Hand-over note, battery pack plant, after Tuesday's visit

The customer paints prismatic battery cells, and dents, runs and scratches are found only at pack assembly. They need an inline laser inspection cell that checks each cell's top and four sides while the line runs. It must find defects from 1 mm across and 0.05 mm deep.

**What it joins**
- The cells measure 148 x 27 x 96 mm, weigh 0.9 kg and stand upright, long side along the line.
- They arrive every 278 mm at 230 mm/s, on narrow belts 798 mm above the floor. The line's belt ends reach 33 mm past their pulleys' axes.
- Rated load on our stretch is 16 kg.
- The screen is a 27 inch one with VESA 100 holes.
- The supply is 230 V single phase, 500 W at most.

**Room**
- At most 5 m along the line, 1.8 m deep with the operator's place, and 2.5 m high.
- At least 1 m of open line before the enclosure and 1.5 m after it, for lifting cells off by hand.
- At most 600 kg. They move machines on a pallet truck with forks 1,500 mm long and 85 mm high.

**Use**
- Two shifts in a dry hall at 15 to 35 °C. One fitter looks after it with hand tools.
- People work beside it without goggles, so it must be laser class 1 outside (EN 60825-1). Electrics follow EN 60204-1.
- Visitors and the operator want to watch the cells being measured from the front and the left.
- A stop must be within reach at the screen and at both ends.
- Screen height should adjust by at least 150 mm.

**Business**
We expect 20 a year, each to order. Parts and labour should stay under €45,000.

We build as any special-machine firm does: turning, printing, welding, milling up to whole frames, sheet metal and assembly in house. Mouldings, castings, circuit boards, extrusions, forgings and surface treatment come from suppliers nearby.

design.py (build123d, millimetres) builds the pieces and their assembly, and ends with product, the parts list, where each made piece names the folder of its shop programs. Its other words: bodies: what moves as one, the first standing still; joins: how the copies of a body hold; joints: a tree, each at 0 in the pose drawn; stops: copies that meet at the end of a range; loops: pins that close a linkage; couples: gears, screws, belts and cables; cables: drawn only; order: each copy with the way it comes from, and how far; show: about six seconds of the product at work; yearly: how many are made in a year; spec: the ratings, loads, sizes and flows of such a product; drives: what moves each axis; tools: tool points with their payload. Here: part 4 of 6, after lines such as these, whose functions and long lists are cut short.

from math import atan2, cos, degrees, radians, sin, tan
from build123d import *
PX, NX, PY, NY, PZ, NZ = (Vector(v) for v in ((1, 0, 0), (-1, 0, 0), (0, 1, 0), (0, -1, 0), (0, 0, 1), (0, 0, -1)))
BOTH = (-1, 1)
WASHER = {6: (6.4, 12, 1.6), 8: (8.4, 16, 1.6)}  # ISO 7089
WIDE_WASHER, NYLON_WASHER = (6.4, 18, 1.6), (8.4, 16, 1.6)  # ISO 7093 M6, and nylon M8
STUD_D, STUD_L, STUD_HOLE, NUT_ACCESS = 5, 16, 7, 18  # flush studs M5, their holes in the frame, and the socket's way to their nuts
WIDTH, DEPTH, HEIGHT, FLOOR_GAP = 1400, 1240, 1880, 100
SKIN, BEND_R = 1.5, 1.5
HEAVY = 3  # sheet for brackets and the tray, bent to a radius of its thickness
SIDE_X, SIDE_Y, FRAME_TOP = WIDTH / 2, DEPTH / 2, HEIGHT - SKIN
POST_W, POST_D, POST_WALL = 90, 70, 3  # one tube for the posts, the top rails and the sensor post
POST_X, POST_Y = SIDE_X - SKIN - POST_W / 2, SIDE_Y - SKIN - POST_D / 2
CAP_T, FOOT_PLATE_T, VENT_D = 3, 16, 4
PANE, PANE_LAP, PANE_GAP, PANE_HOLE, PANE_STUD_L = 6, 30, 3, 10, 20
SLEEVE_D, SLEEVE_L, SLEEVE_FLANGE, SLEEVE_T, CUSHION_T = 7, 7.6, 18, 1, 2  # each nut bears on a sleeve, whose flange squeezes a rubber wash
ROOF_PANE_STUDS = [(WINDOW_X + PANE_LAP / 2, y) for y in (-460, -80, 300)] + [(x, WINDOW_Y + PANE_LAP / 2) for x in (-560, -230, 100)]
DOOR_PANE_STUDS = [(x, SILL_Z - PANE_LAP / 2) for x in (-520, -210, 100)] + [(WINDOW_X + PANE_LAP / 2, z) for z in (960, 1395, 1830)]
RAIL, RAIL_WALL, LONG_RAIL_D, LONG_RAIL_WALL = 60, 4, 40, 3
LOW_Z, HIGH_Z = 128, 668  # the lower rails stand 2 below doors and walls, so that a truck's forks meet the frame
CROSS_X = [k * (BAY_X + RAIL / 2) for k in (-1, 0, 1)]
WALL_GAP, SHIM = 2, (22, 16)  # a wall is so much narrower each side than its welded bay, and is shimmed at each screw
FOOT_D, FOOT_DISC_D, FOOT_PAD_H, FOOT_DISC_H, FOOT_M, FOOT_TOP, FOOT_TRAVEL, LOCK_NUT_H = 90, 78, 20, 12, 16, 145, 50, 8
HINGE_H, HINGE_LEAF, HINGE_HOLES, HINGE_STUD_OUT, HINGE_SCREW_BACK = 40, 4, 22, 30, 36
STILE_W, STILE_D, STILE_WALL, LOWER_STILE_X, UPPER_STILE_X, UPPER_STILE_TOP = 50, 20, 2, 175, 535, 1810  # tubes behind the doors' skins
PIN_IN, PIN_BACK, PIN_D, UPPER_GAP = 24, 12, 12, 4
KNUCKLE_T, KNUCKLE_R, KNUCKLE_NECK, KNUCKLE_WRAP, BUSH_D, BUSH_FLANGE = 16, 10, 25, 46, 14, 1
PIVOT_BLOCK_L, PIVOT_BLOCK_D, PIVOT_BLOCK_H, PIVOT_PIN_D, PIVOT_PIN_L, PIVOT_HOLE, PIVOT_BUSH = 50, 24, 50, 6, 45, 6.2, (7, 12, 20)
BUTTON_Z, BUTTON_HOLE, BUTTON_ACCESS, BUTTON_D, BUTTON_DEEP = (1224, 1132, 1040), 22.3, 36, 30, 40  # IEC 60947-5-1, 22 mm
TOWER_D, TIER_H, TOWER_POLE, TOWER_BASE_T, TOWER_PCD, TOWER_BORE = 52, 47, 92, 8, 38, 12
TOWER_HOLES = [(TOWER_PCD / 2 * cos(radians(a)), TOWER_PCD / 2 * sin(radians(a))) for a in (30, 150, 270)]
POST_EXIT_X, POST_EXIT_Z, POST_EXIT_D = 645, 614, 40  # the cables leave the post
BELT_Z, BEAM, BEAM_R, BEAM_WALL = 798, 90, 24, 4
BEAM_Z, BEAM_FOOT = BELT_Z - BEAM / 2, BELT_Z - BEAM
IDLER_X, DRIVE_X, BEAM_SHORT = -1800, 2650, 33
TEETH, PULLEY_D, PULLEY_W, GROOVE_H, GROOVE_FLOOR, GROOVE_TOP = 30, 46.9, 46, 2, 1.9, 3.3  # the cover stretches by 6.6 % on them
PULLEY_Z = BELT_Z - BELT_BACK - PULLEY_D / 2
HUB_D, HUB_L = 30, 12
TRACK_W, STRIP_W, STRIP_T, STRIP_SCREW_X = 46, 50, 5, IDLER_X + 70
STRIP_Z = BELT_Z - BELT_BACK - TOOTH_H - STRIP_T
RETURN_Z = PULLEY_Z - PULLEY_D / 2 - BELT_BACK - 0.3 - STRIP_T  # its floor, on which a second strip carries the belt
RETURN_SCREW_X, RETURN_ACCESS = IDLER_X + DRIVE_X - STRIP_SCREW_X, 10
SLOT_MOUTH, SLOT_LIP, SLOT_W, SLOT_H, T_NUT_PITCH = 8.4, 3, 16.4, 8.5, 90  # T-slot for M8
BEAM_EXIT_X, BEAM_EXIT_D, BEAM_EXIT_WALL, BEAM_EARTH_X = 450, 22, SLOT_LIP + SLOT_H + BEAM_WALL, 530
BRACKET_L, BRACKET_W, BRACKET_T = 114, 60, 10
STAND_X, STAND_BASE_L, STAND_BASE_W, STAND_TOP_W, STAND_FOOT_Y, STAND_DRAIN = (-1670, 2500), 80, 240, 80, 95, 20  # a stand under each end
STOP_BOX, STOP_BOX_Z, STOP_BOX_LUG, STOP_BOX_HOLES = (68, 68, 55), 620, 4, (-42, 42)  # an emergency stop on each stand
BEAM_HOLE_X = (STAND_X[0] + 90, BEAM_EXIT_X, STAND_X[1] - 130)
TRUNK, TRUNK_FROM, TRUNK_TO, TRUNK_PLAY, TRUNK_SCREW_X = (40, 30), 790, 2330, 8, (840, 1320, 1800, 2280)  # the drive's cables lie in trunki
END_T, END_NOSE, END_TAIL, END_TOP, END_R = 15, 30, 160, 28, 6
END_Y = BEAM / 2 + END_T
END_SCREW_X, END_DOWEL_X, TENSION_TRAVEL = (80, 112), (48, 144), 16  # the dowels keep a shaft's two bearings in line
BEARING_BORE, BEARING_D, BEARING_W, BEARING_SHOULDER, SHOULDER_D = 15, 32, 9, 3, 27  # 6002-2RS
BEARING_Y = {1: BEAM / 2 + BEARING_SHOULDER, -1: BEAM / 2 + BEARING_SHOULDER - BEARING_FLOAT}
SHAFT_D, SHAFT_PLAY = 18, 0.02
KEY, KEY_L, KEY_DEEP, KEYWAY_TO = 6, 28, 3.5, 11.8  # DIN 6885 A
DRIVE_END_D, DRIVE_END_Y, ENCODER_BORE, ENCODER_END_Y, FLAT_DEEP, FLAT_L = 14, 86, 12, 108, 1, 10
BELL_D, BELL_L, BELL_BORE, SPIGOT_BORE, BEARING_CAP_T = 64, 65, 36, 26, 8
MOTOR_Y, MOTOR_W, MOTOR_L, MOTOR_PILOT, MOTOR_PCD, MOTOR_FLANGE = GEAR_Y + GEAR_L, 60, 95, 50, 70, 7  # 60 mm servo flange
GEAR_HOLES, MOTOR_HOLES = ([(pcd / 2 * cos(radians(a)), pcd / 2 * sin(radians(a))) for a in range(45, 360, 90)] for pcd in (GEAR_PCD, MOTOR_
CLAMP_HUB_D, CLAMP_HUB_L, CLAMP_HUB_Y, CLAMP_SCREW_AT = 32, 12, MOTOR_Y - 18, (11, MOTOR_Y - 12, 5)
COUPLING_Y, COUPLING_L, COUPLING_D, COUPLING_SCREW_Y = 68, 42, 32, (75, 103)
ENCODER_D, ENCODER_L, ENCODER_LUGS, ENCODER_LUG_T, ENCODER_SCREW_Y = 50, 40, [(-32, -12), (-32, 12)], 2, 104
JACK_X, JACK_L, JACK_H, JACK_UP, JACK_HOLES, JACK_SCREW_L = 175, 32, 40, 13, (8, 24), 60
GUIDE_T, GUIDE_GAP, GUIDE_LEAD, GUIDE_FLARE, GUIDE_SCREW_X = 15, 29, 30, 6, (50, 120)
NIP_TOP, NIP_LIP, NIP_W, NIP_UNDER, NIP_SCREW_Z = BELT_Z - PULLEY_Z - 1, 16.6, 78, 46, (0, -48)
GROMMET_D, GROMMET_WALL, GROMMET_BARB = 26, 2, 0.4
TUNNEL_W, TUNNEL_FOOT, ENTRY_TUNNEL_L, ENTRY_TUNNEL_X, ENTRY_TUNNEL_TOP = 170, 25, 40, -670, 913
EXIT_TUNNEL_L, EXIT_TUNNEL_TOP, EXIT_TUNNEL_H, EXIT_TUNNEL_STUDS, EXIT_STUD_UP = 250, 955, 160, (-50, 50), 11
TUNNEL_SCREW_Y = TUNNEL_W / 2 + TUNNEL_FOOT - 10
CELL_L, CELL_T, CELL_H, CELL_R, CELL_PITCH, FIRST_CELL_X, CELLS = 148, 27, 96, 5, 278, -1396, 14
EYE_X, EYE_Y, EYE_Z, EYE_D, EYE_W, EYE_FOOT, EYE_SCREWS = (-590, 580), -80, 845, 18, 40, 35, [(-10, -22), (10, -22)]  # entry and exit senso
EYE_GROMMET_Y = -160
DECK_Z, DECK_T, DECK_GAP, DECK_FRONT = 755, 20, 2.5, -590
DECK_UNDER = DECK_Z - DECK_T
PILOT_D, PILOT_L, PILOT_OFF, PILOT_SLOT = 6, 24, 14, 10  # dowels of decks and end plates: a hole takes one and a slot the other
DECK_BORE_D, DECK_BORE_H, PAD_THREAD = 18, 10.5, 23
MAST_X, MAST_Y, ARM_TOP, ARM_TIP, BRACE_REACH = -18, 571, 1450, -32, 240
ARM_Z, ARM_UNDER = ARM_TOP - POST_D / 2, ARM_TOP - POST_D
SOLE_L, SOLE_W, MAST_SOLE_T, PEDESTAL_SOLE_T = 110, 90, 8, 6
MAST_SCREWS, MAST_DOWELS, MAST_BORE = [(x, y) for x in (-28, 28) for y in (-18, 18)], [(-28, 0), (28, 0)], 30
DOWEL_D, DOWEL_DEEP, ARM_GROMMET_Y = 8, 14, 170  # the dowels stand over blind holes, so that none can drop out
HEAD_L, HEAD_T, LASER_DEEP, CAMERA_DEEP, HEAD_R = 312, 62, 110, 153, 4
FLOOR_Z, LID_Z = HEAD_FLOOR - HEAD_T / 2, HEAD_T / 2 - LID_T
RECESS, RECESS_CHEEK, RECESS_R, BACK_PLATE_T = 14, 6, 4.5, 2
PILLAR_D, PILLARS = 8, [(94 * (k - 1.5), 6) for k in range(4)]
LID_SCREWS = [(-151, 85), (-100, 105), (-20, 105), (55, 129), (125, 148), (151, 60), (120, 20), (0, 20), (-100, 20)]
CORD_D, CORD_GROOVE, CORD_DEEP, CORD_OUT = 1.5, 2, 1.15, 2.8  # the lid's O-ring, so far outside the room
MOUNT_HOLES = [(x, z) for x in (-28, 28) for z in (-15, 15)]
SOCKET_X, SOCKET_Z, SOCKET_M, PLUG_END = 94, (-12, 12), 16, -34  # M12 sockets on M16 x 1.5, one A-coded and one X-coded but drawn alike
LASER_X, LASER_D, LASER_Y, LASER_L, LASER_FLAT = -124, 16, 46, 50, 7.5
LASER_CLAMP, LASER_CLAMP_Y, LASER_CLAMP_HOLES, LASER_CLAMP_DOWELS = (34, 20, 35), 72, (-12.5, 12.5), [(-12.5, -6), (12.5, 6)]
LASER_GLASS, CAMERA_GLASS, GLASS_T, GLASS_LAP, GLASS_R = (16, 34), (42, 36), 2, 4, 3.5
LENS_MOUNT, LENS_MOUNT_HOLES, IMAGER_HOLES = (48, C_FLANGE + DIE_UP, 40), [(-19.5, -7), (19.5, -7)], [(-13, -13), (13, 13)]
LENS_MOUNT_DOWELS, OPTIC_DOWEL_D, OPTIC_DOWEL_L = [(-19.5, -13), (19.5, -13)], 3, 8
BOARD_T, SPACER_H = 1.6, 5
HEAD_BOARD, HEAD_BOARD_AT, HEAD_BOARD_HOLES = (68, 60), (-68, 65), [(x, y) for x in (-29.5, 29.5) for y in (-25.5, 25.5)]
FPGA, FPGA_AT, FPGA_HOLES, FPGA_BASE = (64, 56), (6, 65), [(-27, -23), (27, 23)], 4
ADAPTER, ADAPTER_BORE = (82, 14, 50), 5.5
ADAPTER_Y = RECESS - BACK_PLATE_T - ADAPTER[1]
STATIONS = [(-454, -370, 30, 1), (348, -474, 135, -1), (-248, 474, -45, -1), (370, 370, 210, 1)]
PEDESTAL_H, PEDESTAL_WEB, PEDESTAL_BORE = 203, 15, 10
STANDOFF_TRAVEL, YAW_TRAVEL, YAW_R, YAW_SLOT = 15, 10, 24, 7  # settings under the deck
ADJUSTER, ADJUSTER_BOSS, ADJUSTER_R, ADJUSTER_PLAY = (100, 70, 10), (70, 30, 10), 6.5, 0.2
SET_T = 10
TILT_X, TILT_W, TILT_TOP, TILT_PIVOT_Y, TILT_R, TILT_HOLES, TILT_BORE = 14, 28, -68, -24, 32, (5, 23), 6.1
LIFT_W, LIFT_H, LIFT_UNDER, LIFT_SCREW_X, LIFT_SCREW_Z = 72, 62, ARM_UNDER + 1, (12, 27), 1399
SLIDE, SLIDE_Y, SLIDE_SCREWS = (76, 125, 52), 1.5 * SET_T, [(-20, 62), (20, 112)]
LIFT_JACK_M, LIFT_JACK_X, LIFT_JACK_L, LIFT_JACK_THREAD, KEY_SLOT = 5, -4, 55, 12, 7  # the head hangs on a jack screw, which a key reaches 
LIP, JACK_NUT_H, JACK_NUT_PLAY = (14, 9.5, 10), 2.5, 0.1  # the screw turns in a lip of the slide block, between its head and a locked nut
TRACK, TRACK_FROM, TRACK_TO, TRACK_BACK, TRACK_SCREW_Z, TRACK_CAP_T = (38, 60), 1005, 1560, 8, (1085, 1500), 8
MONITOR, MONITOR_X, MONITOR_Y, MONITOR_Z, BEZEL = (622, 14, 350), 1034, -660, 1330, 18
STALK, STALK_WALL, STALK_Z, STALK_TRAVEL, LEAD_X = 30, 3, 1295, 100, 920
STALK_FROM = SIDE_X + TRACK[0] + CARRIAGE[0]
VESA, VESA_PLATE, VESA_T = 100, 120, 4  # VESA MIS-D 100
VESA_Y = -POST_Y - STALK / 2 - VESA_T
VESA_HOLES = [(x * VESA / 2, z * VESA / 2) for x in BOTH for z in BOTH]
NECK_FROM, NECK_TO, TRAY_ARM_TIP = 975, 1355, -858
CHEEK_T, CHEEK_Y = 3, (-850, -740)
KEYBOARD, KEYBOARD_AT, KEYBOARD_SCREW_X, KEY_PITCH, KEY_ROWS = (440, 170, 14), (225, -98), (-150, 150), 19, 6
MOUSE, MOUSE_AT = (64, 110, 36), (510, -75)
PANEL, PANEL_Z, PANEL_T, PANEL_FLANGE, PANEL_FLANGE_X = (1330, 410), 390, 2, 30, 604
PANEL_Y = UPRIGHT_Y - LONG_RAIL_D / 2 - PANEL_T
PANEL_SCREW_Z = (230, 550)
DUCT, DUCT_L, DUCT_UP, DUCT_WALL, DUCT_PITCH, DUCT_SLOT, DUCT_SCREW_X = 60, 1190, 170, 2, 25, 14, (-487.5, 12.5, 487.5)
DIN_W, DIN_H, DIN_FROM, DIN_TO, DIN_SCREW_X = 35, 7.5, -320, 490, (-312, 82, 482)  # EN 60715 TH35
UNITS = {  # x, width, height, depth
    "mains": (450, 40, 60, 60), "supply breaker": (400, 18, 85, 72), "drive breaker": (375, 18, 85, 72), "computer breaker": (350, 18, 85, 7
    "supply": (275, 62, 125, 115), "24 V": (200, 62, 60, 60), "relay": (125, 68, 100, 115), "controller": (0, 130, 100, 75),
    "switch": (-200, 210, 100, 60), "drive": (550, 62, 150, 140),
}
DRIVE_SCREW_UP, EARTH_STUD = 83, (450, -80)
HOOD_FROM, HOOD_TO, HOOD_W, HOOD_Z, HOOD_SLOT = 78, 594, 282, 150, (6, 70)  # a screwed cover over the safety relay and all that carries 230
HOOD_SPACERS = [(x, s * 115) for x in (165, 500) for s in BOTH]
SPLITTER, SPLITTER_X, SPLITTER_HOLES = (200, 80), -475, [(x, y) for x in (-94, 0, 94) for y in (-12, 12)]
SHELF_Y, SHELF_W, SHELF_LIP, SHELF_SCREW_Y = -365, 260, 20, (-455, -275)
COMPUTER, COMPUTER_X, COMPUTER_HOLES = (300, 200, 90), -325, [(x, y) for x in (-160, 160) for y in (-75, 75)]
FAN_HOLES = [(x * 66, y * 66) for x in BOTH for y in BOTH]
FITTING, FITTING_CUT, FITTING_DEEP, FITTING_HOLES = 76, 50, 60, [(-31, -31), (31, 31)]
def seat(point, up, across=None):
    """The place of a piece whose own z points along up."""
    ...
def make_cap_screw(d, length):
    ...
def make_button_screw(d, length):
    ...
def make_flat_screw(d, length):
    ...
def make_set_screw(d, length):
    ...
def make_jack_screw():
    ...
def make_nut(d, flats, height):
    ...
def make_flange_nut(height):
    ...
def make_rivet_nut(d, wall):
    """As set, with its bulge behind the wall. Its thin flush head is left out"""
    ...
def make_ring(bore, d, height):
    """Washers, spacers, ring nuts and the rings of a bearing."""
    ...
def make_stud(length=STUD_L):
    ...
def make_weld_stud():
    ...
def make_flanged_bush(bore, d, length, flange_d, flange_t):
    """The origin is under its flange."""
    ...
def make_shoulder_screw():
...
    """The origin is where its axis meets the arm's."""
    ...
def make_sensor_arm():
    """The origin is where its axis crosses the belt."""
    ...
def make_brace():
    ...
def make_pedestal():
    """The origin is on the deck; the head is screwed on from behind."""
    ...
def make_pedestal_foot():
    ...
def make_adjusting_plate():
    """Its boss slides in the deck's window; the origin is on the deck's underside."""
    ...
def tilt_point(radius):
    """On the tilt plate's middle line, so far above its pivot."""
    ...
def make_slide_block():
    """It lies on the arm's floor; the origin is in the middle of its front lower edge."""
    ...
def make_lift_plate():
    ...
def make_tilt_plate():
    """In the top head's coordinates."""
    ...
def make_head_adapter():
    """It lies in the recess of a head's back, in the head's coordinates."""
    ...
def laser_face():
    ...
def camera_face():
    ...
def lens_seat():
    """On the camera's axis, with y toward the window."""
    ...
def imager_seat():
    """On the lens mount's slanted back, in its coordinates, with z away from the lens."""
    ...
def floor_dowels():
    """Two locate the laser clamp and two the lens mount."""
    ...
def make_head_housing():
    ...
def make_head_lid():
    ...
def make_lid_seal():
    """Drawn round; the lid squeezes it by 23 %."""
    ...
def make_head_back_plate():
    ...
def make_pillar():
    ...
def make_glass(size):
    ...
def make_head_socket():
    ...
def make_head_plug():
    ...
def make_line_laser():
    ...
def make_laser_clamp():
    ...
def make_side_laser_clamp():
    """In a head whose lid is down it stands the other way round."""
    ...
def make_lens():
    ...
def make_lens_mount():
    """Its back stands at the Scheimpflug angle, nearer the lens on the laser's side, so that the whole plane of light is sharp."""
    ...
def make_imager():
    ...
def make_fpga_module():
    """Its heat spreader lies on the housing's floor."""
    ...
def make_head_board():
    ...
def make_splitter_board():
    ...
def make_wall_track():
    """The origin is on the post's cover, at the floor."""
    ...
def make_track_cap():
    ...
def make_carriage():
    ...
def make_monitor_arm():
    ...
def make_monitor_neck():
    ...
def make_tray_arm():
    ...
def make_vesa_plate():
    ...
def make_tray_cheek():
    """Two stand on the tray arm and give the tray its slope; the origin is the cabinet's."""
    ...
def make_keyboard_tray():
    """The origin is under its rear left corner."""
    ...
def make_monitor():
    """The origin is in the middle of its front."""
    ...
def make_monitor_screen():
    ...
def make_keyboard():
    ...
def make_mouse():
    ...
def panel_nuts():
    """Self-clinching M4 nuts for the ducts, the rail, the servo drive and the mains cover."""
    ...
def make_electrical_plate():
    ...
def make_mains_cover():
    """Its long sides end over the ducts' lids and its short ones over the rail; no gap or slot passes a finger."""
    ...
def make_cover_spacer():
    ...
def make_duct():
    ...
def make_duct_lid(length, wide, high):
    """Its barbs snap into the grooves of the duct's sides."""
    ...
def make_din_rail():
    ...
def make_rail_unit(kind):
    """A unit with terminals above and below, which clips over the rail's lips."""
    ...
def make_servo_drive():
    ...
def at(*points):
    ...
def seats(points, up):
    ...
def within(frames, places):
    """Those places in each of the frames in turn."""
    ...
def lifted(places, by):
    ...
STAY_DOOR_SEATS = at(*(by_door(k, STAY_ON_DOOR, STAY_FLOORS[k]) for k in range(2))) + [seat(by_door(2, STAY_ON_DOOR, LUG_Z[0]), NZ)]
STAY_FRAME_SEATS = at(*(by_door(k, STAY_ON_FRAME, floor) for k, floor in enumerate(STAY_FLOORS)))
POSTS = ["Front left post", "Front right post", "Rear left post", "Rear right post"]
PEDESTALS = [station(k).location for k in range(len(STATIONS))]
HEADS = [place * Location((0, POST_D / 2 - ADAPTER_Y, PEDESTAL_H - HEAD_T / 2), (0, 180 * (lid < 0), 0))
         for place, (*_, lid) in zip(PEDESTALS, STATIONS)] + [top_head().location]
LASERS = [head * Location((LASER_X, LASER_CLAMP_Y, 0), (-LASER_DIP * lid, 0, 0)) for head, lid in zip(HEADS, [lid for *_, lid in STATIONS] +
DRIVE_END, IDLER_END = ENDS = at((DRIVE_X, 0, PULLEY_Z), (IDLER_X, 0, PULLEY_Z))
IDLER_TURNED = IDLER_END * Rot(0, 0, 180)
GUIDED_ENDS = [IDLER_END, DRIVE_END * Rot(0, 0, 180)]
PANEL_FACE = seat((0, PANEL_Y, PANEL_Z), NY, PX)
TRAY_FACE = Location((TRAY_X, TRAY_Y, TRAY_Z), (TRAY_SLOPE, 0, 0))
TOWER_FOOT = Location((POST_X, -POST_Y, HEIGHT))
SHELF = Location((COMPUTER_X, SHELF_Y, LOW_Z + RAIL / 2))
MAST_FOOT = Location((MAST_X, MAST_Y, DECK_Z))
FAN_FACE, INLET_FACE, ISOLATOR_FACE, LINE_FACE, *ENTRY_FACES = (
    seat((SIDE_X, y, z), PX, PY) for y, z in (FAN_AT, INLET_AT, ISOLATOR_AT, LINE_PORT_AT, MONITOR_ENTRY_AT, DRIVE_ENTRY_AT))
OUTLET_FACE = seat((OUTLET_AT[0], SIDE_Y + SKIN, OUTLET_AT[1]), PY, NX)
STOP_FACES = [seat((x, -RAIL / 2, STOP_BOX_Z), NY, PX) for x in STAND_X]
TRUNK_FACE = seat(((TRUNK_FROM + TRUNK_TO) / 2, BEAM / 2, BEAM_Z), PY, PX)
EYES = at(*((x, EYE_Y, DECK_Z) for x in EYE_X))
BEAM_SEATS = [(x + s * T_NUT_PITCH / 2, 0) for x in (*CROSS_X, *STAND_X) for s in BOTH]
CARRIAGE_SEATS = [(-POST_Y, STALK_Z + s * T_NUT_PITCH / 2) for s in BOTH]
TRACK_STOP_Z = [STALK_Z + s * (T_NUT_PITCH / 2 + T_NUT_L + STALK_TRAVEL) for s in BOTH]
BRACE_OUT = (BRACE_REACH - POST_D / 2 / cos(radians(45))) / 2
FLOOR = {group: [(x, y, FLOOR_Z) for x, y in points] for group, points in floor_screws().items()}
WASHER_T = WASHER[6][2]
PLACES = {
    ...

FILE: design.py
    # Buttons and tower
    **{name: [seat((POST_X, -SIDE_Y, z), NY)] for name, z in zip(("Start button", "Reset button", "Emergency stop button"), BUTTON_Z)},
    "Button nut": seats([(POST_X, SKIN + POST_WALL - SIDE_Y, z) for z in BUTTON_Z], PY),
    "Tower pole": [TOWER_FOOT],
    **{f"{colour} tower light": lifted([TOWER_FOOT], TOWER_POLE + k * TIER_H) for k, colour in enumerate(("Blue", "Green", "Yellow", "Red"))},
    "Tower nut": within([TOWER_FOOT], seats([(x, y, -SKIN) for x, y in TOWER_HOLES], NZ)),
    "Tower screw": within([TOWER_FOOT], at(*((x, y, TOWER_BASE_T) for x, y in TOWER_HOLES))),
    # Conveyor
    "Conveyor bracket": at(*((x, 0, BEAM_FOOT - BRACKET_T) for x in CROSS_X)),
    "Stand base": at(*((x, 0, FLOOR_GAP) for x in STAND_X)),
    "Stand leg": at(*((x, 0, FLOOR_GAP + FOOT_PLATE_T) for x in STAND_X)),
    "Stand top": at(*((x, 0, BEAM_FOOT - BRACKET_T) for x in STAND_X)),
    "Stop box": STOP_FACES,
    "Stop knob": lifted(STOP_FACES, STOP_BOX[2]),
    "Stop box screw": within(STOP_FACES, at(*((0, y, STOP_BOX_LUG) for y in STOP_BOX_HOLES))),
    "Conveyor beam": at((0, 0, BEAM_Z)),

    "Beam T-nut": at(*((x, y, BEAM_FOOT + SLOT_LIP) for x, y in BEAM_SEATS + [(BEAM_EARTH_X, 0)])),
    "Beam screw": seats([(x, y, BEAM_FOOT - BRACKET_T) for x, y in BEAM_SEATS], NZ),
    "Beam earth washer": seats([(BEAM_EARTH_X, 0, BEAM_FOOT)], NZ),
    "Beam bush": seats([(x, 0, BEAM_FOOT) for x in BEAM_HOLE_X], NZ),
    "Trunking": [TRUNK_FACE],
    "Trunking lid": [TRUNK_FACE],
    "Trunking screw": seats([(x, BEAM / 2 + DUCT_WALL, BEAM_Z) for x in TRUNK_SCREW_X], PY),
    "Wear strip": [Location((0, 0, STRIP_Z)), Location((IDLER_X + DRIVE_X, 0, RETURN_Z), (0, 0, 180))],
    "Strip screw": at((STRIP_SCREW_X, 0, STRIP_Z + STRIP_T), (RETURN_SCREW_X, 0, RETURN_Z + STRIP_T)),
    "Belt": at(((DRIVE_X + IDLER_X) / 2, 0, PULLEY_Z)),
    "Pulley": ENDS,
    "Pulley key": lifted(ENDS, (SHAFT_D - SHAFT_PLAY) / 2 - KEY_DEEP),
    "Pulley set screw": within(ENDS, [seat(((SHAFT_D - SHAFT_PLAY) / 2 + 6, -(PULLEY_W + HUB_L) / 2, 0), PX)]),
    "Bearing inner ring": within(ENDS, [seat((0, s * BEARING_Y[s], 0), s * PY) for s in BOTH]),
    "Bearing outer ring": within(ENDS, [seat((0, s * BEARING_Y[s], 0), s * PY) for s in BOTH]),
    "Circlip": within(ENDS, [seat((0, s * (BEARING_Y[s] + BEARING_W), 0), s * PY) for s in BOTH]),
    **{name: [DRIVE_END] for name in ("Drive shaft", "Front drive plate", "Rear drive plate", "Bell housing", "Coupling", "Gearhead", "Gearhead output",
                                      "Gearhead input", "Servo motor", "Servo rotor", "Belt encoder", "Encoder hub", "Drive cover")},
    **{name: [IDLER_END] for name in ("Idler shaft", "Front idler plate", "Rear idler plate")},
    "Bearing cap": [IDLER_TURNED, IDLER_END],
    "Idler cover": [IDLER_TURNED],
    "End plate washer": [seat((x + way * d, s * END_Y, BEAM_Z), s * PY) for x, way in ((DRIVE_X, -1), (IDLER_X, 1)) for s in BOTH for d in END_SCREW_X],
    "End plate dowel": [seat((x + way * d, s * (BEAM / 2 - PILOT_L / 2 + 2), BEAM_Z), s * PY) for x, way in ((DRIVE_X, -1), (IDLER_X, 1)) for s in BOTH for d in END_DOWEL_X],
    "Coupling set screw": within([DRIVE_END], at(*((0, y, DRIVE_END_D / 2 - FLAT_DEEP + 8) for y in COUPLING_SCREW_Y))),
    "Gearhead screw": within([DRIVE_END], seats([(x, BEAM / 2, z) for x, z in GEAR_HOLES], NY)),
    "Clamp hub screw": within([DRIVE_END], at(CLAMP_SCREW_AT)),
    "Motor screw": within([DRIVE_END], seats([(x, MOTOR_Y + MOTOR_FLANGE, z) for x, z in MOTOR_HOLES], PY)),
    "Encoder screw": within([DRIVE_END], seats([(x, -END_Y - ENCODER_LUG_T, z) for x, z in ENCODER_LUGS], NY)),
    "Encoder set screw": within([DRIVE_END], at((0, -ENCODER_SCREW_Y, ENCODER_BORE / 2 - FLAT_DEEP + 6))),
    "Bearing cap screw": within([IDLER_TURNED, IDLER_END], seats([(x, END_Y + BEARING_CAP_T, z) for x, z in GEAR_HOLES], PY)),
    "Jack block": at(*((IDLER_X + JACK_X, s * (END_Y - END_T / 2), BEAM_Z) for s in BOTH)),
    "Jack block screw": [seat((IDLER_X + JACK_X + x, s * END_Y, BEAM_Z), s * PY) for s in BOTH for x in JACK_HOLES],
    "Jack screw": [seat((IDLER_X + END_TAIL + JACK_SCREW_L, s * (END_Y - END_T / 2), BEAM_Z + JACK_UP), PX, PZ) for s in BOTH],
    "Jack lock nut": [seat((IDLER_X + JACK_X + JACK_L, s * (END_Y - END_T / 2), BEAM_Z + JACK_UP), PX, PZ) for s in BOTH],
    "Cell guide": within(GUIDED_ENDS, [Location((0, 0, END_TOP + GUIDE_T / 2), (turn, 0, 0)) for turn in (180, 0)]),
    "Guide screw": within(GUIDED_ENDS, at(*((x, s * (END_Y - END_T / 2), END_TOP + GUIDE_T) for s in BOTH for x in GUIDE_SCREW_X))),
    "Nip cover screw": within([DRIVE_END, IDLER_TURNED], seats([(END_NOSE + HEAVY, s * (END_Y - END_T / 2), z) for s in BOTH for z in NIP_SCREW_Z], PX)),
    "Entry tunnel": at((ENTRY_TUNNEL_X, 0, DECK_Z)),
    "Tunnel screw": at(*((ENTRY_TUNNEL_X, s * TUNNEL_SCREW_Y, DECK_Z + HEAVY) for s in BOTH)),
    "Exit tunnel": at((SIDE_X, 0, EXIT_TUNNEL_TOP)),
    "Tunnel stud": seats([(SIDE_X + SKIN, y, EXIT_TUNNEL_TOP + EXIT_STUD_UP) for y in EXIT_TUNNEL_STUDS], NX),
    "Sensor bracket": EYES,
    "Sensor bracket screw": within(EYES, at(*((x, y, HEAVY) for x, y in EYE_SCREWS))),
    "Photoelectric sensor": within(EYES, [seat((0, 0, EYE_Z - DECK_Z), PY)]),
    "Sensor nut": within(EYES, [seat((0, 0, EYE_Z - DECK_Z), PY), seat((0, -HEAVY, EYE_Z - DECK_Z), NY)]),
    "Battery cell": at(*((FIRST_CELL_X + k * CELL_PITCH, 0, BELT_Z) for k in range(CELLS))),
    # Decks and what stands on them
    "Front deck": at((0, 0, 0)),
    "Rear deck": at((0, 0, 0)),
    "Deck screw": lifted(at(*deck_screws(-1), *deck_screws(1)), -DECK_BORE_H),
    "Deck bush": at(*((x, EYE_GROMMET_Y, DECK_Z) for x in EYE_X), *(station_grommet(k) for k in range(len(STATIONS))))
    + seats([(MAST_X, MAST_Y, DECK_UNDER)], NZ),
    "Sensor post foot": [MAST_FOOT],
    "Post screw": within([MAST_FOOT], seats([(x, y, -DECK_T) for x, y in MAST_SCREWS], NZ)),
    "Post dowel": within([MAST_FOOT], at(*((x, y, MAST_SOLE_T - 20) for x, y in MAST_DOWELS))),
    "Sensor post": at((MAST_X, MAST_Y, ARM_Z)),
    "Sensor arm": at((MAST_X, 0, ARM_Z)),
    "Brace": [Location((MAST_X, MAST_Y - POST_D / 2 - BRACE_OUT, ARM_UNDER - BRACE_OUT), (45, 0, 0))],
    "Arm bush": seats([(MAST_X + POST_W / 2, ARM_GROMMET_Y, ARM_Z)], PX),
    "Arm plug": [seat((MAST_X, ARM_TIP, ARM_Z), NY, PX)],
    "Slide block": at((MAST_X, SLIDE_Y, ARM_UNDER + POST_WALL)),
    "Slide washer": seats([(MAST_X + x, y, ARM_UNDER) for x, y in SLIDE_SCREWS], NZ),
    "Lift jack screw": at((MAST_X + LIFT_JACK_X, SET_T, ARM_UNDER + POST_WALL + SLIDE[2])),
    "Lift jack nut": seats([(MAST_X + LIFT_JACK_X, SET_T, ARM_UNDER + POST_WALL + SLIDE[2] - LIP[2] - JACK_NUT_PLAY)], NZ),
    "Lift plate": at((MAST_X, SET_T / 2, LIFT_UNDER)),
    "Lift washer": seats([(MAST_X + x, SET_T / 2, LIFT_SCREW_Z) for x in LIFT_SCREW_X], NY),
    "Tilt plate": HEADS[-1:],
    "Tilt washer": [seat(tilt_point(radius) + SET_T * NY, NY) for radius in (TILT_R, 0)],
    "Tilt plate screw": within(HEADS[-1:], seats([(x, ADAPTER_Y + ADAPTER[1] - ADAPTER_BORE, 0) for x in TILT_HOLES], PY)),
    "Top head screw": within(HEADS[-1:], seats([(x, ADAPTER_Y + ADAPTER_BORE, z) for x, z in MOUNT_HOLES], NY)),
    "Pedestal": PEDESTALS,
    "Pedestal foot": PEDESTALS,
    "Pedestal dowel": lifted(PEDESTALS, PEDESTAL_SOLE_T + 12 - 40),
    "Adjusting plate": lifted(PEDESTALS, -DECK_T),
    "Pedestal washer": within(PEDESTALS, seats([(s * YAW_R, 0, -DECK_T - ADJUSTER[2]) for s in BOTH], NZ)),
    "Low head screw": within(HEADS[:-1], seats([(x, ADAPTER_Y - PEDESTAL_WEB, z) for x, z in MOUNT_HOLES], NY)),
    "Hole plug": within(HEADS[:-1], seats([(x, ADAPTER_Y - POST_D, z) for x, z in MOUNT_HOLES], NY)),
    # Heads
    **{name: HEADS for name in ("Head adapter", "Head housing", "Head lid", "Head back plate")},
    "Head pillar": within(HEADS, at(*((x, y, -LID_Z) for x, y in PILLARS))),
    "Pillar screw": within(HEADS, [seat((x, y, s * HEAD_T / 2), s * PZ) for s in BOTH for x, y in PILLARS]),
    "Lid seal": lifted(HEADS, LID_Z - CORD_DEEP + CORD_D / 2),
    "Optics dowel": within(HEADS, at(*((x, y, FLOOR_Z - OPTIC_DOWEL_L / 2) for x, y in floor_dowels()))),
    "Lid screw": within(HEADS, at(*((x, y, HEAD_T / 2) for x, y in LID_SCREWS))),
    "Laser window": within(HEADS, [laser_face().location]),
    "Camera window": within(HEADS, [camera_face().location]),
    "Head socket": within(HEADS, [seat((SOCKET_X, RECESS - BACK_PLATE_T, z), NY, PX) for z in SOCKET_Z]),
    "Head plug": within(HEADS, [seat((SOCKET_X, RECESS - BACK_PLATE_T, z), NY, PX) for z in SOCKET_Z]),
    "Line laser": within(LASERS, at((0, LASER_Y - LASER_CLAMP_Y, 0))),
    "Laser clamp": LASERS[-1:],
    "Side laser clamp": [head * Location((LASER_X, LASER_CLAMP_Y, 0), (0, 0, 180 * (lid < 0))) for head, (*_, lid) in zip(HEADS, STATIONS)],
    "Laser set screw": lifted(LASERS, LASER_FLAT + 6),
    "Laser clamp screw": within(HEADS, lifted(at(*FLOOR["clamp"]), LASER_CLAMP[2])),
    "Lens": within(HEADS, [lens_seat()]),
    "Lens mount": within(HEADS, [lens_seat()]),
    "Lens mount screw": within(HEADS, lifted(at(*FLOOR["mount"]), LENS_MOUNT[2])),
    "Imager": within(HEADS, [lens_seat() * imager_seat()]),
    "Imager screw": within(HEADS, [lens_seat() * imager_seat() * Location((x, y, BOARD_T)) for x, y in IMAGER_HOLES]),
    "FPGA module": within(HEADS, at((*FPGA_AT, FLOOR_Z))),
    "Module screw": within(HEADS, lifted(at(*FLOOR["module"]), FPGA_BASE)),
    "Head board": within(HEADS, at((*HEAD_BOARD_AT, FLOOR_Z + SPACER_H))),
    "Board spacer": within(HEADS, at(*FLOOR["board"])),
    "Head board screw": within(HEADS, lifted(at(*FLOOR["board"]), SPACER_H + BOARD_T)),
    # Operator station
    "Wall track": at((SIDE_X, -POST_Y, 0)),
    "Track cap": at((SIDE_X, -POST_Y, TRACK_TO)),
    "Track screw": seats([(SIDE_X - SKIN - POST_WALL, -POST_Y, z) for z in TRACK_SCREW_Z], NX),
    "Track T-nut": [seat((SIDE_X + TRACK[0] - SLOT_LIP, y, z), NX, PZ) for y, z in CARRIAGE_SEATS],
    "Track stop": [seat((SIDE_X + TRACK[0] - SLOT_LIP, -POST_Y, z), NX, PZ) for z in TRACK_STOP_Z],
    "Track stop screw": seats([(SIDE_X + TRACK[0] - SLOT_LIP - SLOT_H + 10, -POST_Y, z) for z in TRACK_STOP_Z], PX),
    "Carriage": at((SIDE_X + TRACK[0], -POST_Y, STALK_Z)),
    "Carriage washer": seats([(STALK_FROM, y, z) for y, z in CARRIAGE_SEATS], PX),
    "Monitor arm": at((STALK_FROM, -POST_Y, STALK_Z)),
    "Monitor neck": at((MONITOR_X, -POST_Y, NECK_FROM)),
    "Tray arm": at((MONITOR_X, -POST_Y - STALK / 2, NECK_FROM + STALK / 2)),
    "Tube plug": [Location((MONITOR_X, -POST_Y, NECK_TO)), seat((MONITOR_X, TRAY_ARM_TIP, NECK_FROM + STALK / 2), NY, PX)],
    "VESA plate": at((MONITOR_X, VESA_Y, STALK_Z)),
    "Tray cheek": at((MONITOR_X - STALK / 2 - CHEEK_T, 0, 0), (MONITOR_X + STALK / 2, 0, 0)),
    "Keyboard tray": [TRAY_FACE],
    "Monitor": at((MONITOR_X, MONITOR_Y, MONITOR_Z)),
    "Monitor screen": at((MONITOR_X, MONITOR_Y, MONITOR_Z)),
    "Monitor screw": seats([(MONITOR_X + x, VESA_Y + VESA_T, STALK_Z + z) for x, z in VESA_HOLES], PY),
    "Keyboard": [TRAY_FACE * Location((*KEYBOARD_AT, HEAVY))],
    "Keyboard screw": within([TRAY_FACE], seats([(KEYBOARD_AT[0] + x, KEYBOARD_AT[1], 0) for x in KEYBOARD_SCREW_X], NZ)),
    "Mouse": [TRAY_FACE * Location((*MOUSE_AT, HEAVY))],
    # Electrics
    "Electrical plate": [PANEL_FACE],
    "Plate washer": seats([(s * CROSS_X[2], PANEL_Y, z) for s in BOTH for z in PANEL_SCREW_Z], NY),
    "Plate nut": within([PANEL_FACE], seats([(x, y, -PANEL_T) for x, y in panel_nuts()], NZ)),
    "Earth stud": within([PANEL_FACE], at((*EARTH_STUD, -PANEL_T))),
    "Cable duct": within([PANEL_FACE], at((0, -DUCT_UP, 0), (0, DUCT_UP, 0))),
    "Duct lid": within([PANEL_FACE], at((0, -DUCT_UP, 0), (0, DUCT_UP, 0))),
    "Duct screw": within([PANEL_FACE], at(*((x, s * DUCT_UP, DUCT_WALL) for s in BOTH for x in DUCT_SCREW_X))),
    "DIN rail": [PANEL_FACE],
    "Rail screw": within([PANEL_FACE], at(*((x, 0, 1) for x in DIN_SCREW_X))),
    **{name: within([PANEL_FACE], at(*((UNITS[kind][0], 0, 0) for kind in kinds))) for name, kinds in (
        ("Mains terminals", ["mains"]), ("Circuit breaker", ["supply breaker", "drive breaker", "computer breaker"]), ("Power supply", ["supply"]),
        ("Control terminals", ["24 V"]), ("Safety relay", ["relay"]), ("Controller", ["controller"]), ("Network switch", ["switch"]), ("Servo drive", ["drive"]))},
    "Drive screw": within([PANEL_FACE], at(*((UNITS["drive"][0], s * DRIVE_SCREW_UP, 3) for s in BOTH))),
    "Mains cover": [PANEL_FACE],
    "Cover spacer": within([PANEL_FACE], at(*((x, y, 0) for x, y in HOOD_SPACERS))),
    "Mains cover screw": within([PANEL_FACE], at(*((x, y, HOOD_Z + SKIN) for x, y in HOOD_SPACERS))),
    "Splitter board": within([PANEL_FACE], at((SPLITTER_X, 0, 8 - PANEL_T))),
    "Splitter standoff": within([PANEL_FACE], at(*((SPLITTER_X + x, y, -PANEL_T) for x, y in SPLITTER_HOLES))),
    "Splitter screw": within([PANEL_FACE], at(*((SPLITTER_X + x, y, 8 - PANEL_T + BOARD_T) for x, y in SPLITTER_HOLES))),
    "Computer shelf": [SHELF],
    "Shelf screw": at(*((x, y, LOW_Z + RAIL / 2 + SKIN) for x in CROSS_X[:2] for y in SHELF_SCREW_Y)),
    "Shelf nut": within([SHELF], seats([(x, y, 0) for x, y in COMPUTER_HOLES], NZ)),
    "Computer": lifted([SHELF], SKIN),
    "Computer screw": within([SHELF], at(*((x, y, SKIN + 2) for x, y in COMPUTER_HOLES))),
    "Filter fan": [FAN_FACE],
    "Outlet filter": [OUTLET_FACE],
    "Filter screw": within([FAN_FACE, OUTLET_FACE], seats([(x, y, -SKIN) for x, y in FAN_HOLES], NZ)),
    "Mains inlet": [INLET_FACE],
    "Isolator": [ISOLATOR_FACE],
    "Line socket": [LINE_FACE],
    "Cable entry": ENTRY_FACES,
    "Fitting screw": within([INLET_FACE, ISOLATOR_FACE, LINE_FACE, *ENTRY_FACES], seats([(x, y, -SKIN) for x, y in FITTING_HOLES], NZ)),
}
PANE_STACK, ROOF_PANES, DOOR_PANES = SKIN + SLEEVE_L + SLEEVE_T, len(ROOF_PANE_STUDS), len(DOOR_PANE_STUDS)
for follower, leader, stack in (
        ("Cover nut", "Cover stud", SKIN + POST_WALL), ("Trim nut", "Trim stud", SKIN + POST_WALL), ("Wall nut", "Wall stud", PANE_STACK),
        ("Hinge nut", "Hinge stud", SKIN + HINGE_LEAF), ("Tunnel nut", "Tunnel stud", 2 * SKIN), ("Earth nut", "Earth stud", PANEL_T),
        ("Slide screw", "Slide washer", WASHER_T), ("Lift screw", "Lift washer", WASHER_T), ("Tilt screw", "Tilt washer", WASHER_T),
        ("Pedestal screw", "Pedestal washer", WASHER_T), ("Carriage screw", "Carriage washer", WASHER_T), ("Plate screw", "Plate washer", WASHER_T),
        ("End plate screw", "End plate washer", WASHER_T), ("Beam earth screw", "Beam earth washer", WASHER_T),
        ("Wall earth nut", "Wall earth stud", SKIN), ("Frame earth nut", "Frame earth stud", 1), ("Door earth nut", "Door earth stud", 1)):
    PLACES[follower] = lifted(PLACES[leader], stack)
PLACES["Roof nut"] = lifted(PLACES["Roof stud"][:ROOF_PANES], PANE_STACK) + lifted(PLACES["Roof stud"][ROOF_PANES:], SKIN + POST_WALL)
PLACES["Door nut"] = lifted(PLACES["Door stud"][:DOOR_PANES], PANE_STACK) + lifted(PLACES["Door stud"][DOOR_PANES:], SKIN + PANE)
PANE_STUDS = PLACES["Wall stud"] + PLACES["Roof stud"][:ROOF_PANES] + PLACES["Door stud"][:DOOR_PANES]
PLACES["Pane washer"], PLACES["Pane sleeve"] = lifted(PANE_STUDS, SKIN + PANE), lifted(PANE_STUDS, SKIN + SLEEVE_L)

RIVETED = {  # for each kind of rivet nut: its screws, the thickness that these clamp, and the tubes that it is set in
    "Switch rivet nut": [(PLACES["Switch screw"], 22, POSTS)],
    "Panel rivet nut": [(PLACES["Side wall screw"] + PLACES["Rear wall screw"], SKIN + WALL_GAP, POSTS), (PLACES["Hinge screw"], HINGE_LEAF, POSTS),
                        (PLACES["Roof screw"], SKIN, ["Right top rail"]), (PLACES["Pan screw"][:4], SKIN, ["Lower long rail"])],
    "Rail rivet nut": [(PLACES["Pan screw"][4:] + PLACES["Shelf screw"], SKIN, ["Lower cross rail"])],
    "Catch and plate rivet nut": [(PLACES["Magnet catch"][:2], 0, ["Upper long rail"]), (PLACES["Plate washer"], PANEL_T, ["Upright"]),
                                  (STAY_FRAME_SEATS[:2], 0, ["Lower long rail"])],
    "Stand rivet nut": [(PLACES["Stop box screw"], STOP_BOX_LUG, ["Stand leg"])],
    "Door rivet nut": [(STAY_DOOR_SEATS[:2], 0, ["Lower door rail"])],
}
for kind, rows in RIVETED.items():
    PLACES[kind] = [place for screws, stack, _ in rows for place in lifted(screws, -stack)]


def placed(name, piece):
    return [place * piece for place in PLACES[name]]


if __name__ == "__main__":
    stud, clinch_nut, t_nut, tier = make_stud(), make_clinch_nut(), make_t_nut(), make_tower_tier()
    flange_nut, earth_nut, pane_stud, weld_stud = make_flange_nut(7), make_flange_nut(5), make_stud(PANE_STUD_L), make_weld_stud()
    handle, shim, pilot = make_handle(), make_shim(), make_dowel(PILOT_D, PILOT_L)
    assembly = Compound(children=[
        *placed("Front left post", make_front_left_post()),  # Front left post
        *placed("Front right post", make_front_right_post()),  # Front right post
        *placed("Rear left post", make_rear_left_post()),  # Rear left post
        *placed("Rear right post", make_rear_right_post()),  # Rear right post
        *placed("Foot plate", make_foot_plate()),  # Foot plate
        *placed("Lower long rail", make_lower_long_rail()),  # Lower long rail
        *placed("Upper long rail", make_upper_long_rail()),  # Upper long rail
        *placed("Lower cross rail", make_lower_cross_rail()),  # Lower cross rail
        *placed("Upper cross rail", make_upper_cross_rail()),  # Upper cross rail
        *placed("Upright", make_upright()),  # Upright
        *placed("Deck pad", make_deck_pad()),  # Deck pad
        *placed("Locating pad", make_locating_pad()),  # Locating pad
        *placed("Deck dowel", pilot),  # Deck dowel
        *placed("Hinge knuckle", make_hinge_knuckle()),  # Hinge knuckle
        *placed("Hinge bush", make_flanged_bush(PIN_D + 0.03, BUSH_D, KNUCKLE_T, 2 * KNUCKLE_R, BUSH_FLANGE)),  # Hinge bush
        *placed("Catch lug", make_catch_lug()),  # Catch lug
        *placed("Frame earth stud", weld_stud),  # Frame earth stud
        *placed("Frame earth nut", earth_nut),  # Frame earth nut
        *placed("Rear top rail", make_rear_top_rail()),  # Rear top rail
        *placed("Right top rail", make_right_top_rail()),  # Right top rail
        *placed("Left top rail", make_left_top_rail()),  # Left top rail
        *placed("Front top rail", make_front_top_rail()),  # Front top rail
        *placed("Tube cap", make_tube_cap()),  # Tube cap
        *placed("Foot stem", make_foot_stem()),  # Foot stem
        *placed("Foot pad", make_foot_pad()),  # Foot pad
        *placed("Foot lock nut", make_nut(FOOT_M, 24, LOCK_NUT_H)),  # Foot lock nut
        *placed("Switch rivet nut", make_rivet_nut(4, POST_WALL)),  # Switch rivet nut
        *placed("Panel rivet nut", make_rivet_nut(5, POST_WALL)),  # Panel rivet nut
        *placed("Rail rivet nut", make_rivet_nut(5, RAIL_WALL)),  # Rail rivet nut
        *placed("Catch and plate rivet nut", make_rivet_nut(6, LONG_RAIL_WALL)),  # Catch and plate rivet nut
        *placed("Stand rivet nut", make_rivet_nut(5, RAIL_WALL)),  # Stand rivet nut
        *placed("Door rivet nut", make_rivet_nut(6, STILE_WALL)),  # Door rivet nut
        *placed("Post bush", make_grommet(POST_EXIT_D, POST_WALL)),  # Post bush
        *placed("Floor pan", make_floor_pan()),  # Floor pan
        *placed("Pan screw", make_cap_screw(5, 16)),  # Pan screw
        *placed("Front left cover", make_front_left_cover()),  # Front left cover
        *placed("Front right cover", make_front_right_cover()),  # Front right cover
        *placed("Rear left cover", make_rear_left_cover()),  # Rear left cover
        *placed("Rear right cover", make_rear_right_cover()),  # Rear right cover
        *placed("Left trim", make_left_trim()),  # Left trim
        *placed("Right trim", make_right_trim()),  # Right trim
        *placed("Cover stud", stud),  # Cover stud
        *placed("Cover nut", flange_nut),  # Cover nut
        *placed("Trim stud", stud),  # Trim stud
        *placed("Trim nut", flange_nut),  # Trim nut
        *placed("Left wall", make_left_wall()),  # Left wall
        *placed("Right wall", make_right_wall()),  # Right wall
        *placed("Rear wall", make_rear_wall()),  # Rear wall
        *placed("Wall angle", make_wall_angle()),  # Wall angle
        *placed("Short wall angle", make_short_wall_angle()),  # Short wall angle
        *placed("Wall stiffener", make_wall_stiffener()),  # Wall stiffener
        *placed("Rear hatch", make_rear_hatch()),  # Rear hatch
        *placed("Roof", make_roof()),  # Roof
        *placed("Side wall screw", make_button_screw(5, 16)),  # Side wall screw
        *placed("Rear wall screw", make_button_screw(5, 16)),  # Rear wall screw
        *placed("Side wall shim", shim),  # Side wall shim
        *placed("Rear wall shim", shim),  # Rear wall shim
        *placed("Roof screw", make_button_screw(5, 16)),  # Roof screw
        *placed("Hatch nut", clinch_nut),  # Hatch nut
        *placed("Hatch screw", make_button_screw(4, 8)),  # Hatch screw
        *placed("Hatch pin", stud),  # Hatch pin
        *placed("Hatch handle", handle),  # Hatch handle
        *placed("Hatch handle screw", make_button_screw(6, 12)),  # Hatch handle screw
        *placed("Wall earth stud", stud),  # Wall earth stud
        *placed("Wall earth nut", earth_nut),  # Wall earth nut
        *placed("Wall stud", pane_stud),  # Wall stud
        *placed("Wall nut", flange_nut),  # Wall nut
        *placed("Roof stud", pane_stud),  # Roof stud
        *placed("Roof nut", flange_nut),  # Roof nut
        *placed("Pane washer", make_ring(SLEEVE_D, SLEEVE_FLANGE, CUSHION_T)),  # Pane washer
        *placed("Pane sleeve", make_flanged_bush(STUD_D + 0.3, SLEEVE_D, SLEEVE_L, SLEEVE_FLANGE, SLEEVE_T)),  # Pane sleeve
        *placed("Side window", make_side_window()),  # Side window
        *placed("Roof window", make_roof_window()),  # Roof window
        *placed("Roof rib", make_roof_rib()),  # Roof rib
        *placed("Pivot seat", make_pivot_seat()),  # Pivot seat
        *placed("Left door", make_left_door()),  # Left door
        *placed("Right door", make_right_door()),  # Right door
        *placed("Upper door", make_upper_door()),  # Upper door
        *placed("Lower door stile", make_lower_door_stile()),  # Lower door stile
        *placed("Lower door rail", make_lower_door_rail()),  # Lower door rail
        *placed("Upper door rail", make_upper_door_rail()),  # Upper door rail
        *placed("Upper door stile", make_upper_door_stile()),  # Upper door stile
        *placed("Hinge lug", make_hinge_lug()),  # Hinge lug
        *placed("Hinge pin", make_hinge_pin()),  # Hinge pin
        *placed("Hinge set screw", make_set_screw(6, 12)),  # Hinge set screw
        *placed("Door stay", make_door_stay()),  # Door stay

        *placed("Stay screw", make_shoulder_screw()),  # Stay screw
        *placed("Stay washer", make_ring(*NYLON_WASHER)),  # Stay washer
        *placed("Stay block", make_stay_block()),  # Stay block
        *placed("Stay block screw", make_cap_screw(6, 35)),  # Stay block screw
        *placed("Door earth stud", weld_stud),  # Door earth stud
        *placed("Door earth nut", earth_nut),  # Door earth nut
        *placed("Door window", make_door_window()),  # Door window
        *placed("Pivot block", make_pivot_block()),  # Pivot block
        *placed("Door stud", pane_stud),  # Door stud
        *placed("Door nut", flange_nut),  # Door nut
        *placed("Pivot pin", make_pivot_pin()),  # Pivot pin
        *placed("Pivot clip", make_e_clip()),  # Pivot clip
        *placed("Pivot bush", make_ring(*PIVOT_BUSH)),  # Pivot bush
        *placed("Hinge frame leaf", make_hinge_frame_leaf()),  # Hinge frame leaf
        *placed("Hinge door leaf", make_hinge_door_leaf()),  # Hinge door leaf
        *placed("Hinge stud", stud),  # Hinge stud
        *placed("Hinge nut", flange_nut),  # Hinge nut
        *placed("Hinge screw", make_cap_screw(5, 16)),  # Hinge screw
        *placed("Handle", handle),  # Handle
        *placed("Handle screw", make_button_screw(6, 12)),  # Handle screw
        *placed("Magnet catch", make_magnet_catch()),  # Magnet catch
        *placed("Door seal", make_door_seal()),  # Door seal
        *placed("Door safety switch", make_door_switch()),  # Door safety switch
        *placed("Switch screw", make_cap_screw(4, 35)),  # Switch screw
        *placed("Door actuator", make_door_actuator()),  # Door actuator
        *placed("Start button", make_button(False)),  # Start button
        *placed("Reset button", make_button(False)),  # Reset button
        *placed("Emergency stop button", make_button(True)),  # Emergency stop button
        *placed("Button nut", make_ring(22, 29, 5)),  # Button nut
        *placed("Tower pole", make_tower_pole()),  # Tower pole
        *placed("Blue tower light", tier),  # Blue tower light
        *placed("Green tower light", tier),  # Green tower light
        *placed("Yellow tower light", tier),  # Yellow tower light
        *placed("Red tower light", tier),  # Red tower light
        *placed("Tower nut", clinch_nut),  # Tower nut
        *placed("Tower screw", make_cap_screw(4, 14)),  # Tower screw
        *placed("Conveyor bracket", make_conveyor_bracket()),  # Conveyor bracket
        *placed("Stand base", make_stand_base()),  # Stand base
        *placed("Stand leg", make_stand_leg()),  # Stand leg
        *placed("Stand top", make_stand_top()),  # Stand top
        *placed("Stop box", make_stop_box()),  # Stop box
        *placed("Stop knob", make_stop_knob()),  # Stop knob
        *placed("Stop box screw", make_button_screw(5, 16)),  # Stop box screw
        *placed("Conveyor beam", make_beam()),  # Conveyor beam
        *placed("Beam T-nut", t_nut),  # Beam T-nut
        *placed("Beam screw", make_cap_screw(8, 20)),  # Beam screw
        *placed("Beam bush", make_beam_bush()),  # Beam bush
        *placed("Beam earth washer", make_ring(*WASHER[8])),  # Beam earth washer
        *placed("Beam earth screw", make_cap_screw(8, 12)),  # Beam earth screw
        *placed("Trunking", make_trunking()),  # Trunking
        *placed("Trunking lid", make_duct_lid(TRUNK_TO - TRUNK_FROM, *TRUNK)),  # Trunking lid
        *placed("Trunking screw", make_button_screw(4, 8)),  # Trunking screw
        *placed("Wear strip", make_wear_strip()),  # Wear strip
        *placed("Strip screw", make_flat_screw(4, 10)),  # Strip screw
        *placed("Belt", make_belt()),  # Belt
        *placed("Pulley", make_pulley()),  # Pulley
        *placed("Pulley key", make_key()),  # Pulley key
        *placed("Pulley set screw", make_set_screw(5, 6)),  # Pulley set screw
        *placed("Bearing inner ring", make_ring(BEARING_BORE, 20.4, BEARING_W)),  # Bearing inner ring
        *placed("Bearing outer ring", make_ring(21, BEARING_D, BEARING_W)),  # Bearing outer ring
        *placed("Circlip", make_circlip()),  # Circlip
        *placed("Drive shaft", make_drive_shaft()),  # Drive shaft
        *placed("Idler shaft", make_idler_shaft()),  # Idler shaft
        *placed("Front drive plate", make_front_drive_plate()),  # Front drive plate
        *placed("Rear drive plate", make_rear_drive_plate()),  # Rear drive plate
        *placed("Front idler plate", make_front_idler_plate()),  # Front idler plate
        *placed("Rear idler plate", make_rear_idler_plate()),  # Rear idler plate
        *placed("Bell housing", make_bell_housing()),  # Bell housing
        *placed("Bearing cap", make_bearing_cap()),  # Bearing cap
        *placed("Jack block", make_jack_block()),  # Jack block
        *placed("End plate washer", make_ring(*WASHER[6])),  # End plate washer
        *placed("End plate screw", make_cap_screw(6, 25)),  # End plate screw
        *placed("End plate dowel", pilot),  # End plate dowel
        *placed("Coupling", make_coupling()),  # Coupling
        *placed("Coupling set screw", make_set_screw(5, 8)),  # Coupling set screw
        *placed("Gearhead", make_gearhead()),  # Gearhead
        *placed("Gearhead output", make_gearhead_output()),  # Gearhead output
        *placed("Gearhead input", make_gearhead_input()),  # Gearhead input
        *placed("Clamp hub screw", make_cap_screw(4, 14)),  # Clamp hub screw
        *placed("Gearhead screw", make_cap_screw(5, 90)),  # Gearhead screw
        *placed("Servo motor", make_servo_motor()),  # Servo motor
        *placed("Servo rotor", make_servo_rotor()),  # Servo rotor
        *placed("Motor screw", make_cap_screw(5, 16)),  # Motor screw
        *placed("Belt encoder", make_encoder()),  # Belt encoder
        *placed("Encoder hub", make_encoder_hub()),  # Encoder hub
        *placed("Encoder screw", make_cap_screw(3, 8)),  # Encoder screw
        *placed("Encoder set screw", make_set_screw(4, 6)),  # Encoder set screw
        *placed("Bearing cap screw", make_cap_screw(5, 20)),  # Bearing cap screw
        *placed("Jack block screw", make_cap_screw(6, 25)),  # Jack block screw
        *placed("Jack screw", make_jack_screw()),  # Jack screw
        *placed("Jack lock nut", make_nut(6, 10, 5.2)),  # Jack lock nut
        *placed("Cell guide", make_cell_guide()),  # Cell guide
        *placed("Guide screw", make_cap_screw(5, 25)),  # Guide screw
        *placed("Drive cover", make_drive_cover()),  # Drive cover
        *placed("Idler cover", make_idler_cover()),  # Idler cover
        *placed("Entry tunnel", make_entry_tunnel()),  # Entry tunnel
        *placed("Exit tunnel", make_exit_tunnel()),  # Exit tunnel
        *placed("Nip cover screw", make_flat_screw(4, 12)),  # Nip cover screw
        *placed("Tunnel screw", make_button_screw(5, 12)),  # Tunnel screw
        *placed("Tunnel stud", stud),  # Tunnel stud
        *placed("Tunnel nut", flange_nut),  # Tunnel nut
        *placed("Sensor bracket", make_eye_bracket()),  # Sensor bracket
        *placed("Sensor bracket screw", make_button_screw(5, 12)),  # Sensor bracket screw
        *placed("Photoelectric sensor", make_photo_eye()),  # Photoelectric sensor
        *placed("Sensor nut", make_nut(EYE_D, 24, 4)),  # Sensor nut
        *placed("Battery cell", make_battery_cell()),  # Battery cell
        *placed("Front deck", make_front_deck()),  # Front deck
        *placed("Rear deck", make_rear_deck()),  # Rear deck
        *placed("Deck screw", make_cap_screw(10, 30)),  # Deck screw
        *placed("Deck bush", make_deck_bush()),  # Deck bush
        *placed("Sensor post foot", make_sensor_post_foot()),  # Sensor post foot
        *placed("Sensor post", make_sensor_post()),  # Sensor post
        *placed("Sensor arm", make_sensor_arm()),  # Sensor arm
        *placed("Brace", make_brace()),  # Brace
        *placed("Post screw", make_cap_screw(8, 30)),  # Post screw
        *placed("Post dowel", make_dowel(DOWEL_D, 20)),  # Post dowel
        *placed("Arm bush", make_grommet(GROMMET_D, POST_WALL)),  # Arm bush
        *placed("Arm plug", make_tube_plug((POST_W, POST_D), POST_WALL)),  # Arm plug
        *placed("Slide block", make_slide_block()),  # Slide block
        *placed("Lift plate", make_lift_plate()),  # Lift plate
        *placed("Tilt plate", make_tilt_plate()),  # Tilt plate
        *placed("Head adapter", make_head_adapter()),  # Head adapter
        *placed("Slide washer", make_ring(*WASHER[6])),  # Slide washer
        *placed("Slide screw", make_cap_screw(6, 16)),  # Slide screw
        *placed("Lift washer", make_ring(*WASHER[6])),  # Lift washer
        *placed("Lift screw", make_cap_screw(6, 25)),  # Lift screw
        *placed("Lift jack screw", make_cap_screw(LIFT_JACK_M, LIFT_JACK_L)),  # Lift jack screw
        *placed("Lift jack nut", make_nut(LIFT_JACK_M, 8, JACK_NUT_H)),  # Lift jack nut
        *placed("Tilt washer", make_ring(*WASHER[6])),  # Tilt washer
        *placed("Tilt screw", make_button_screw(6, 20)),  # Tilt screw
        *placed("Tilt plate screw", make_cap_screw(5, 20)),  # Tilt plate screw
        *placed("Top head screw", make_cap_screw(5, 20)),  # Top head screw
        *placed("Pedestal", make_pedestal()),  # Pedestal
        *placed("Pedestal foot", make_pedestal_foot()),  # Pedestal foot
        *placed("Adjusting plate", make_adjusting_plate()),  # Adjusting plate
        *placed("Pedestal dowel", make_dowel(DOWEL_D, 40)),  # Pedestal dowel
        *placed("Pedestal washer", make_ring(*WASHER[6])),  # Pedestal washer
        *placed("Pedestal screw", make_cap_screw(6, 50)),  # Pedestal screw
        *placed("Low head screw", make_cap_screw(5, 40)),  # Low head screw
        *placed("Hole plug", make_hole_plug(PEDESTAL_BORE)),  # Hole plug
        *placed("Head housing", make_head_housing()),  # Head housing
        *placed("Head lid", make_head_lid()),  # Head lid
        *placed("Head back plate", make_head_back_plate()),  # Head back plate
        *placed("Head pillar", make_pillar()),  # Head pillar
        *placed("Pillar screw", make_flat_screw(4, 12)),  # Pillar screw
        *placed("Lid screw", make_flat_screw(3, 10)),  # Lid screw
        *placed("Lid seal", make_lid_seal()),  # Lid seal
        *placed("Optics dowel", make_dowel(OPTIC_DOWEL_D, OPTIC_DOWEL_L)),  # Optics dowel
        *placed("Laser window", make_glass(LASER_GLASS)),  # Laser window
        *placed("Camera window", make_glass(CAMERA_GLASS)),  # Camera window
        *placed("Head socket", make_head_socket()),  # Head socket
        *placed("Head plug", make_head_plug()),  # Head plug
        *placed("Line laser", make_line_laser()),  # Line laser
        *placed("Laser clamp", make_laser_clamp()),  # Laser clamp
        *placed("Side laser clamp", make_side_laser_clamp()),  # Side laser clamp
        *placed("Laser set screw", make_set_screw(4, 6)),  # Laser set screw
        *placed("Laser clamp screw", make_cap_screw(3, 40)),  # Laser clamp screw
        *placed("Lens", make_lens()),  # Lens
        *placed("Lens mount", make_lens_mount()),  # Lens mount
        *placed("Lens mount screw", make_cap_screw(3, 45)),  # Lens mount screw
        *placed("Imager", make_imager()),  # Imager
        *placed("Imager screw", make_cap_screw(2.5, 6)),  # Imager screw
        *placed("FPGA module", make_fpga_module()),  # FPGA module
        *placed("Module screw", make_cap_screw(3, 8)),  # Module screw
        *placed("Head board", make_head_board()),  # Head board
        *placed("Board spacer", make_ring(3.2, 6, SPACER_H)),  # Board spacer
        *placed("Head board screw", make_cap_screw(3, 12)),  # Head board screw
        *placed("Wall track", make_wall_track()),  # Wall track
        *placed("Track cap", make_track_cap()),  # Track cap
        *placed("Track screw", make_cap_screw(8, 16)),  # Track screw
        *placed("Track T-nut", t_nut),  # Track T-nut
        *placed("Track stop", t_nut),  # Track stop
        *placed("Track stop screw", make_set_screw(8, 10)),  # Track stop screw
        *placed("Carriage", make_carriage()),  # Carriage
        *placed("Monitor arm", make_monitor_arm()),  # Monitor arm
        *placed("Monitor neck", make_monitor_neck()),  # Monitor neck
        *placed("Tray arm", make_tray_arm()),  # Tray arm
        *placed("VESA plate", make_vesa_plate()),  # VESA plate
        *placed("Tray cheek", make_tray_cheek()),  # Tray cheek
        *placed("Keyboard tray", make_keyboard_tray()),  # Keyboard tray
        *placed("Carriage washer", make_ring(*WASHER[8])),  # Carriage washer
        *placed("Carriage screw", make_cap_screw(8, 20)),  # Carriage screw
        *placed("Tube plug", make_tube_plug((STALK, STALK), STALK_WALL)),  # Tube plug
        *placed("Monitor", make_monitor()),  # Monitor
        *placed("Monitor screen", make_monitor_screen()),  # Monitor screen
        *placed("Monitor screw", make_cap_screw(4, 12)),  # Monitor screw
        *placed("Keyboard", make_keyboard()),  # Keyboard
        *placed("Keyboard screw", make_button_screw(4, 10)),  # Keyboard screw
        *placed("Mouse", make_mouse()),  # Mouse
        *placed("Electrical plate", make_electrical_plate()),  # Electrical plate
        *placed("Plate screw", make_button_screw(6, 20)),  # Plate screw
        *placed("Plate washer", make_ring(*WIDE_WASHER)),  # Plate washer
        *placed("Plate nut", clinch_nut),  # Plate nut
        *placed("Earth stud", stud),  # Earth stud
        *placed("Earth nut", earth_nut),  # Earth nut
        *placed("Cable duct", make_duct()),  # Cable duct
        *placed("Duct lid", make_duct_lid(DUCT_L, DUCT, DUCT)),  # Duct lid
        *placed("Duct screw", make_button_screw(4, 8)),  # Duct screw
        *placed("DIN rail", make_din_rail()),  # DIN rail
        *placed("Rail screw", make_button_screw(4, 8)),  # Rail screw
        *placed("Mains terminals", make_rail_unit("mains")),  # Mains terminals
        *placed("Circuit breaker", make_rail_unit("supply breaker")),  # Circuit breaker
        *placed("Power supply", make_rail_unit("supply")),  # Power supply
        *placed("Control terminals", make_rail_unit("24 V")),  # Control terminals
        *placed("Safety relay", make_rail_unit("relay")),  # Safety relay
        *placed("Controller", make_rail_unit("controller")),  # Controller
        *placed("Network switch", make_rail_unit("switch")),  # Network switch
        *placed("Servo drive", make_servo_drive()),  # Servo drive
        *placed("Drive screw", make_button_screw(4, 8)),  # Drive screw
        *placed("Mains cover", make_mains_cover()),  # Mains cover
        *placed("Cover spacer", make_cover_spacer()),  # Cover spacer
        *placed("Mains cover screw", make_button_screw(4, 8)),  # Mains cover screw
        *placed("Splitter board", make_splitter_board()),  # Splitter board
        *placed("Splitter standoff", make_ring(3, 4.2, 8)),  # Splitter standoff
        *placed("Splitter screw", make_cap_screw(3, 8)),  # Splitter screw
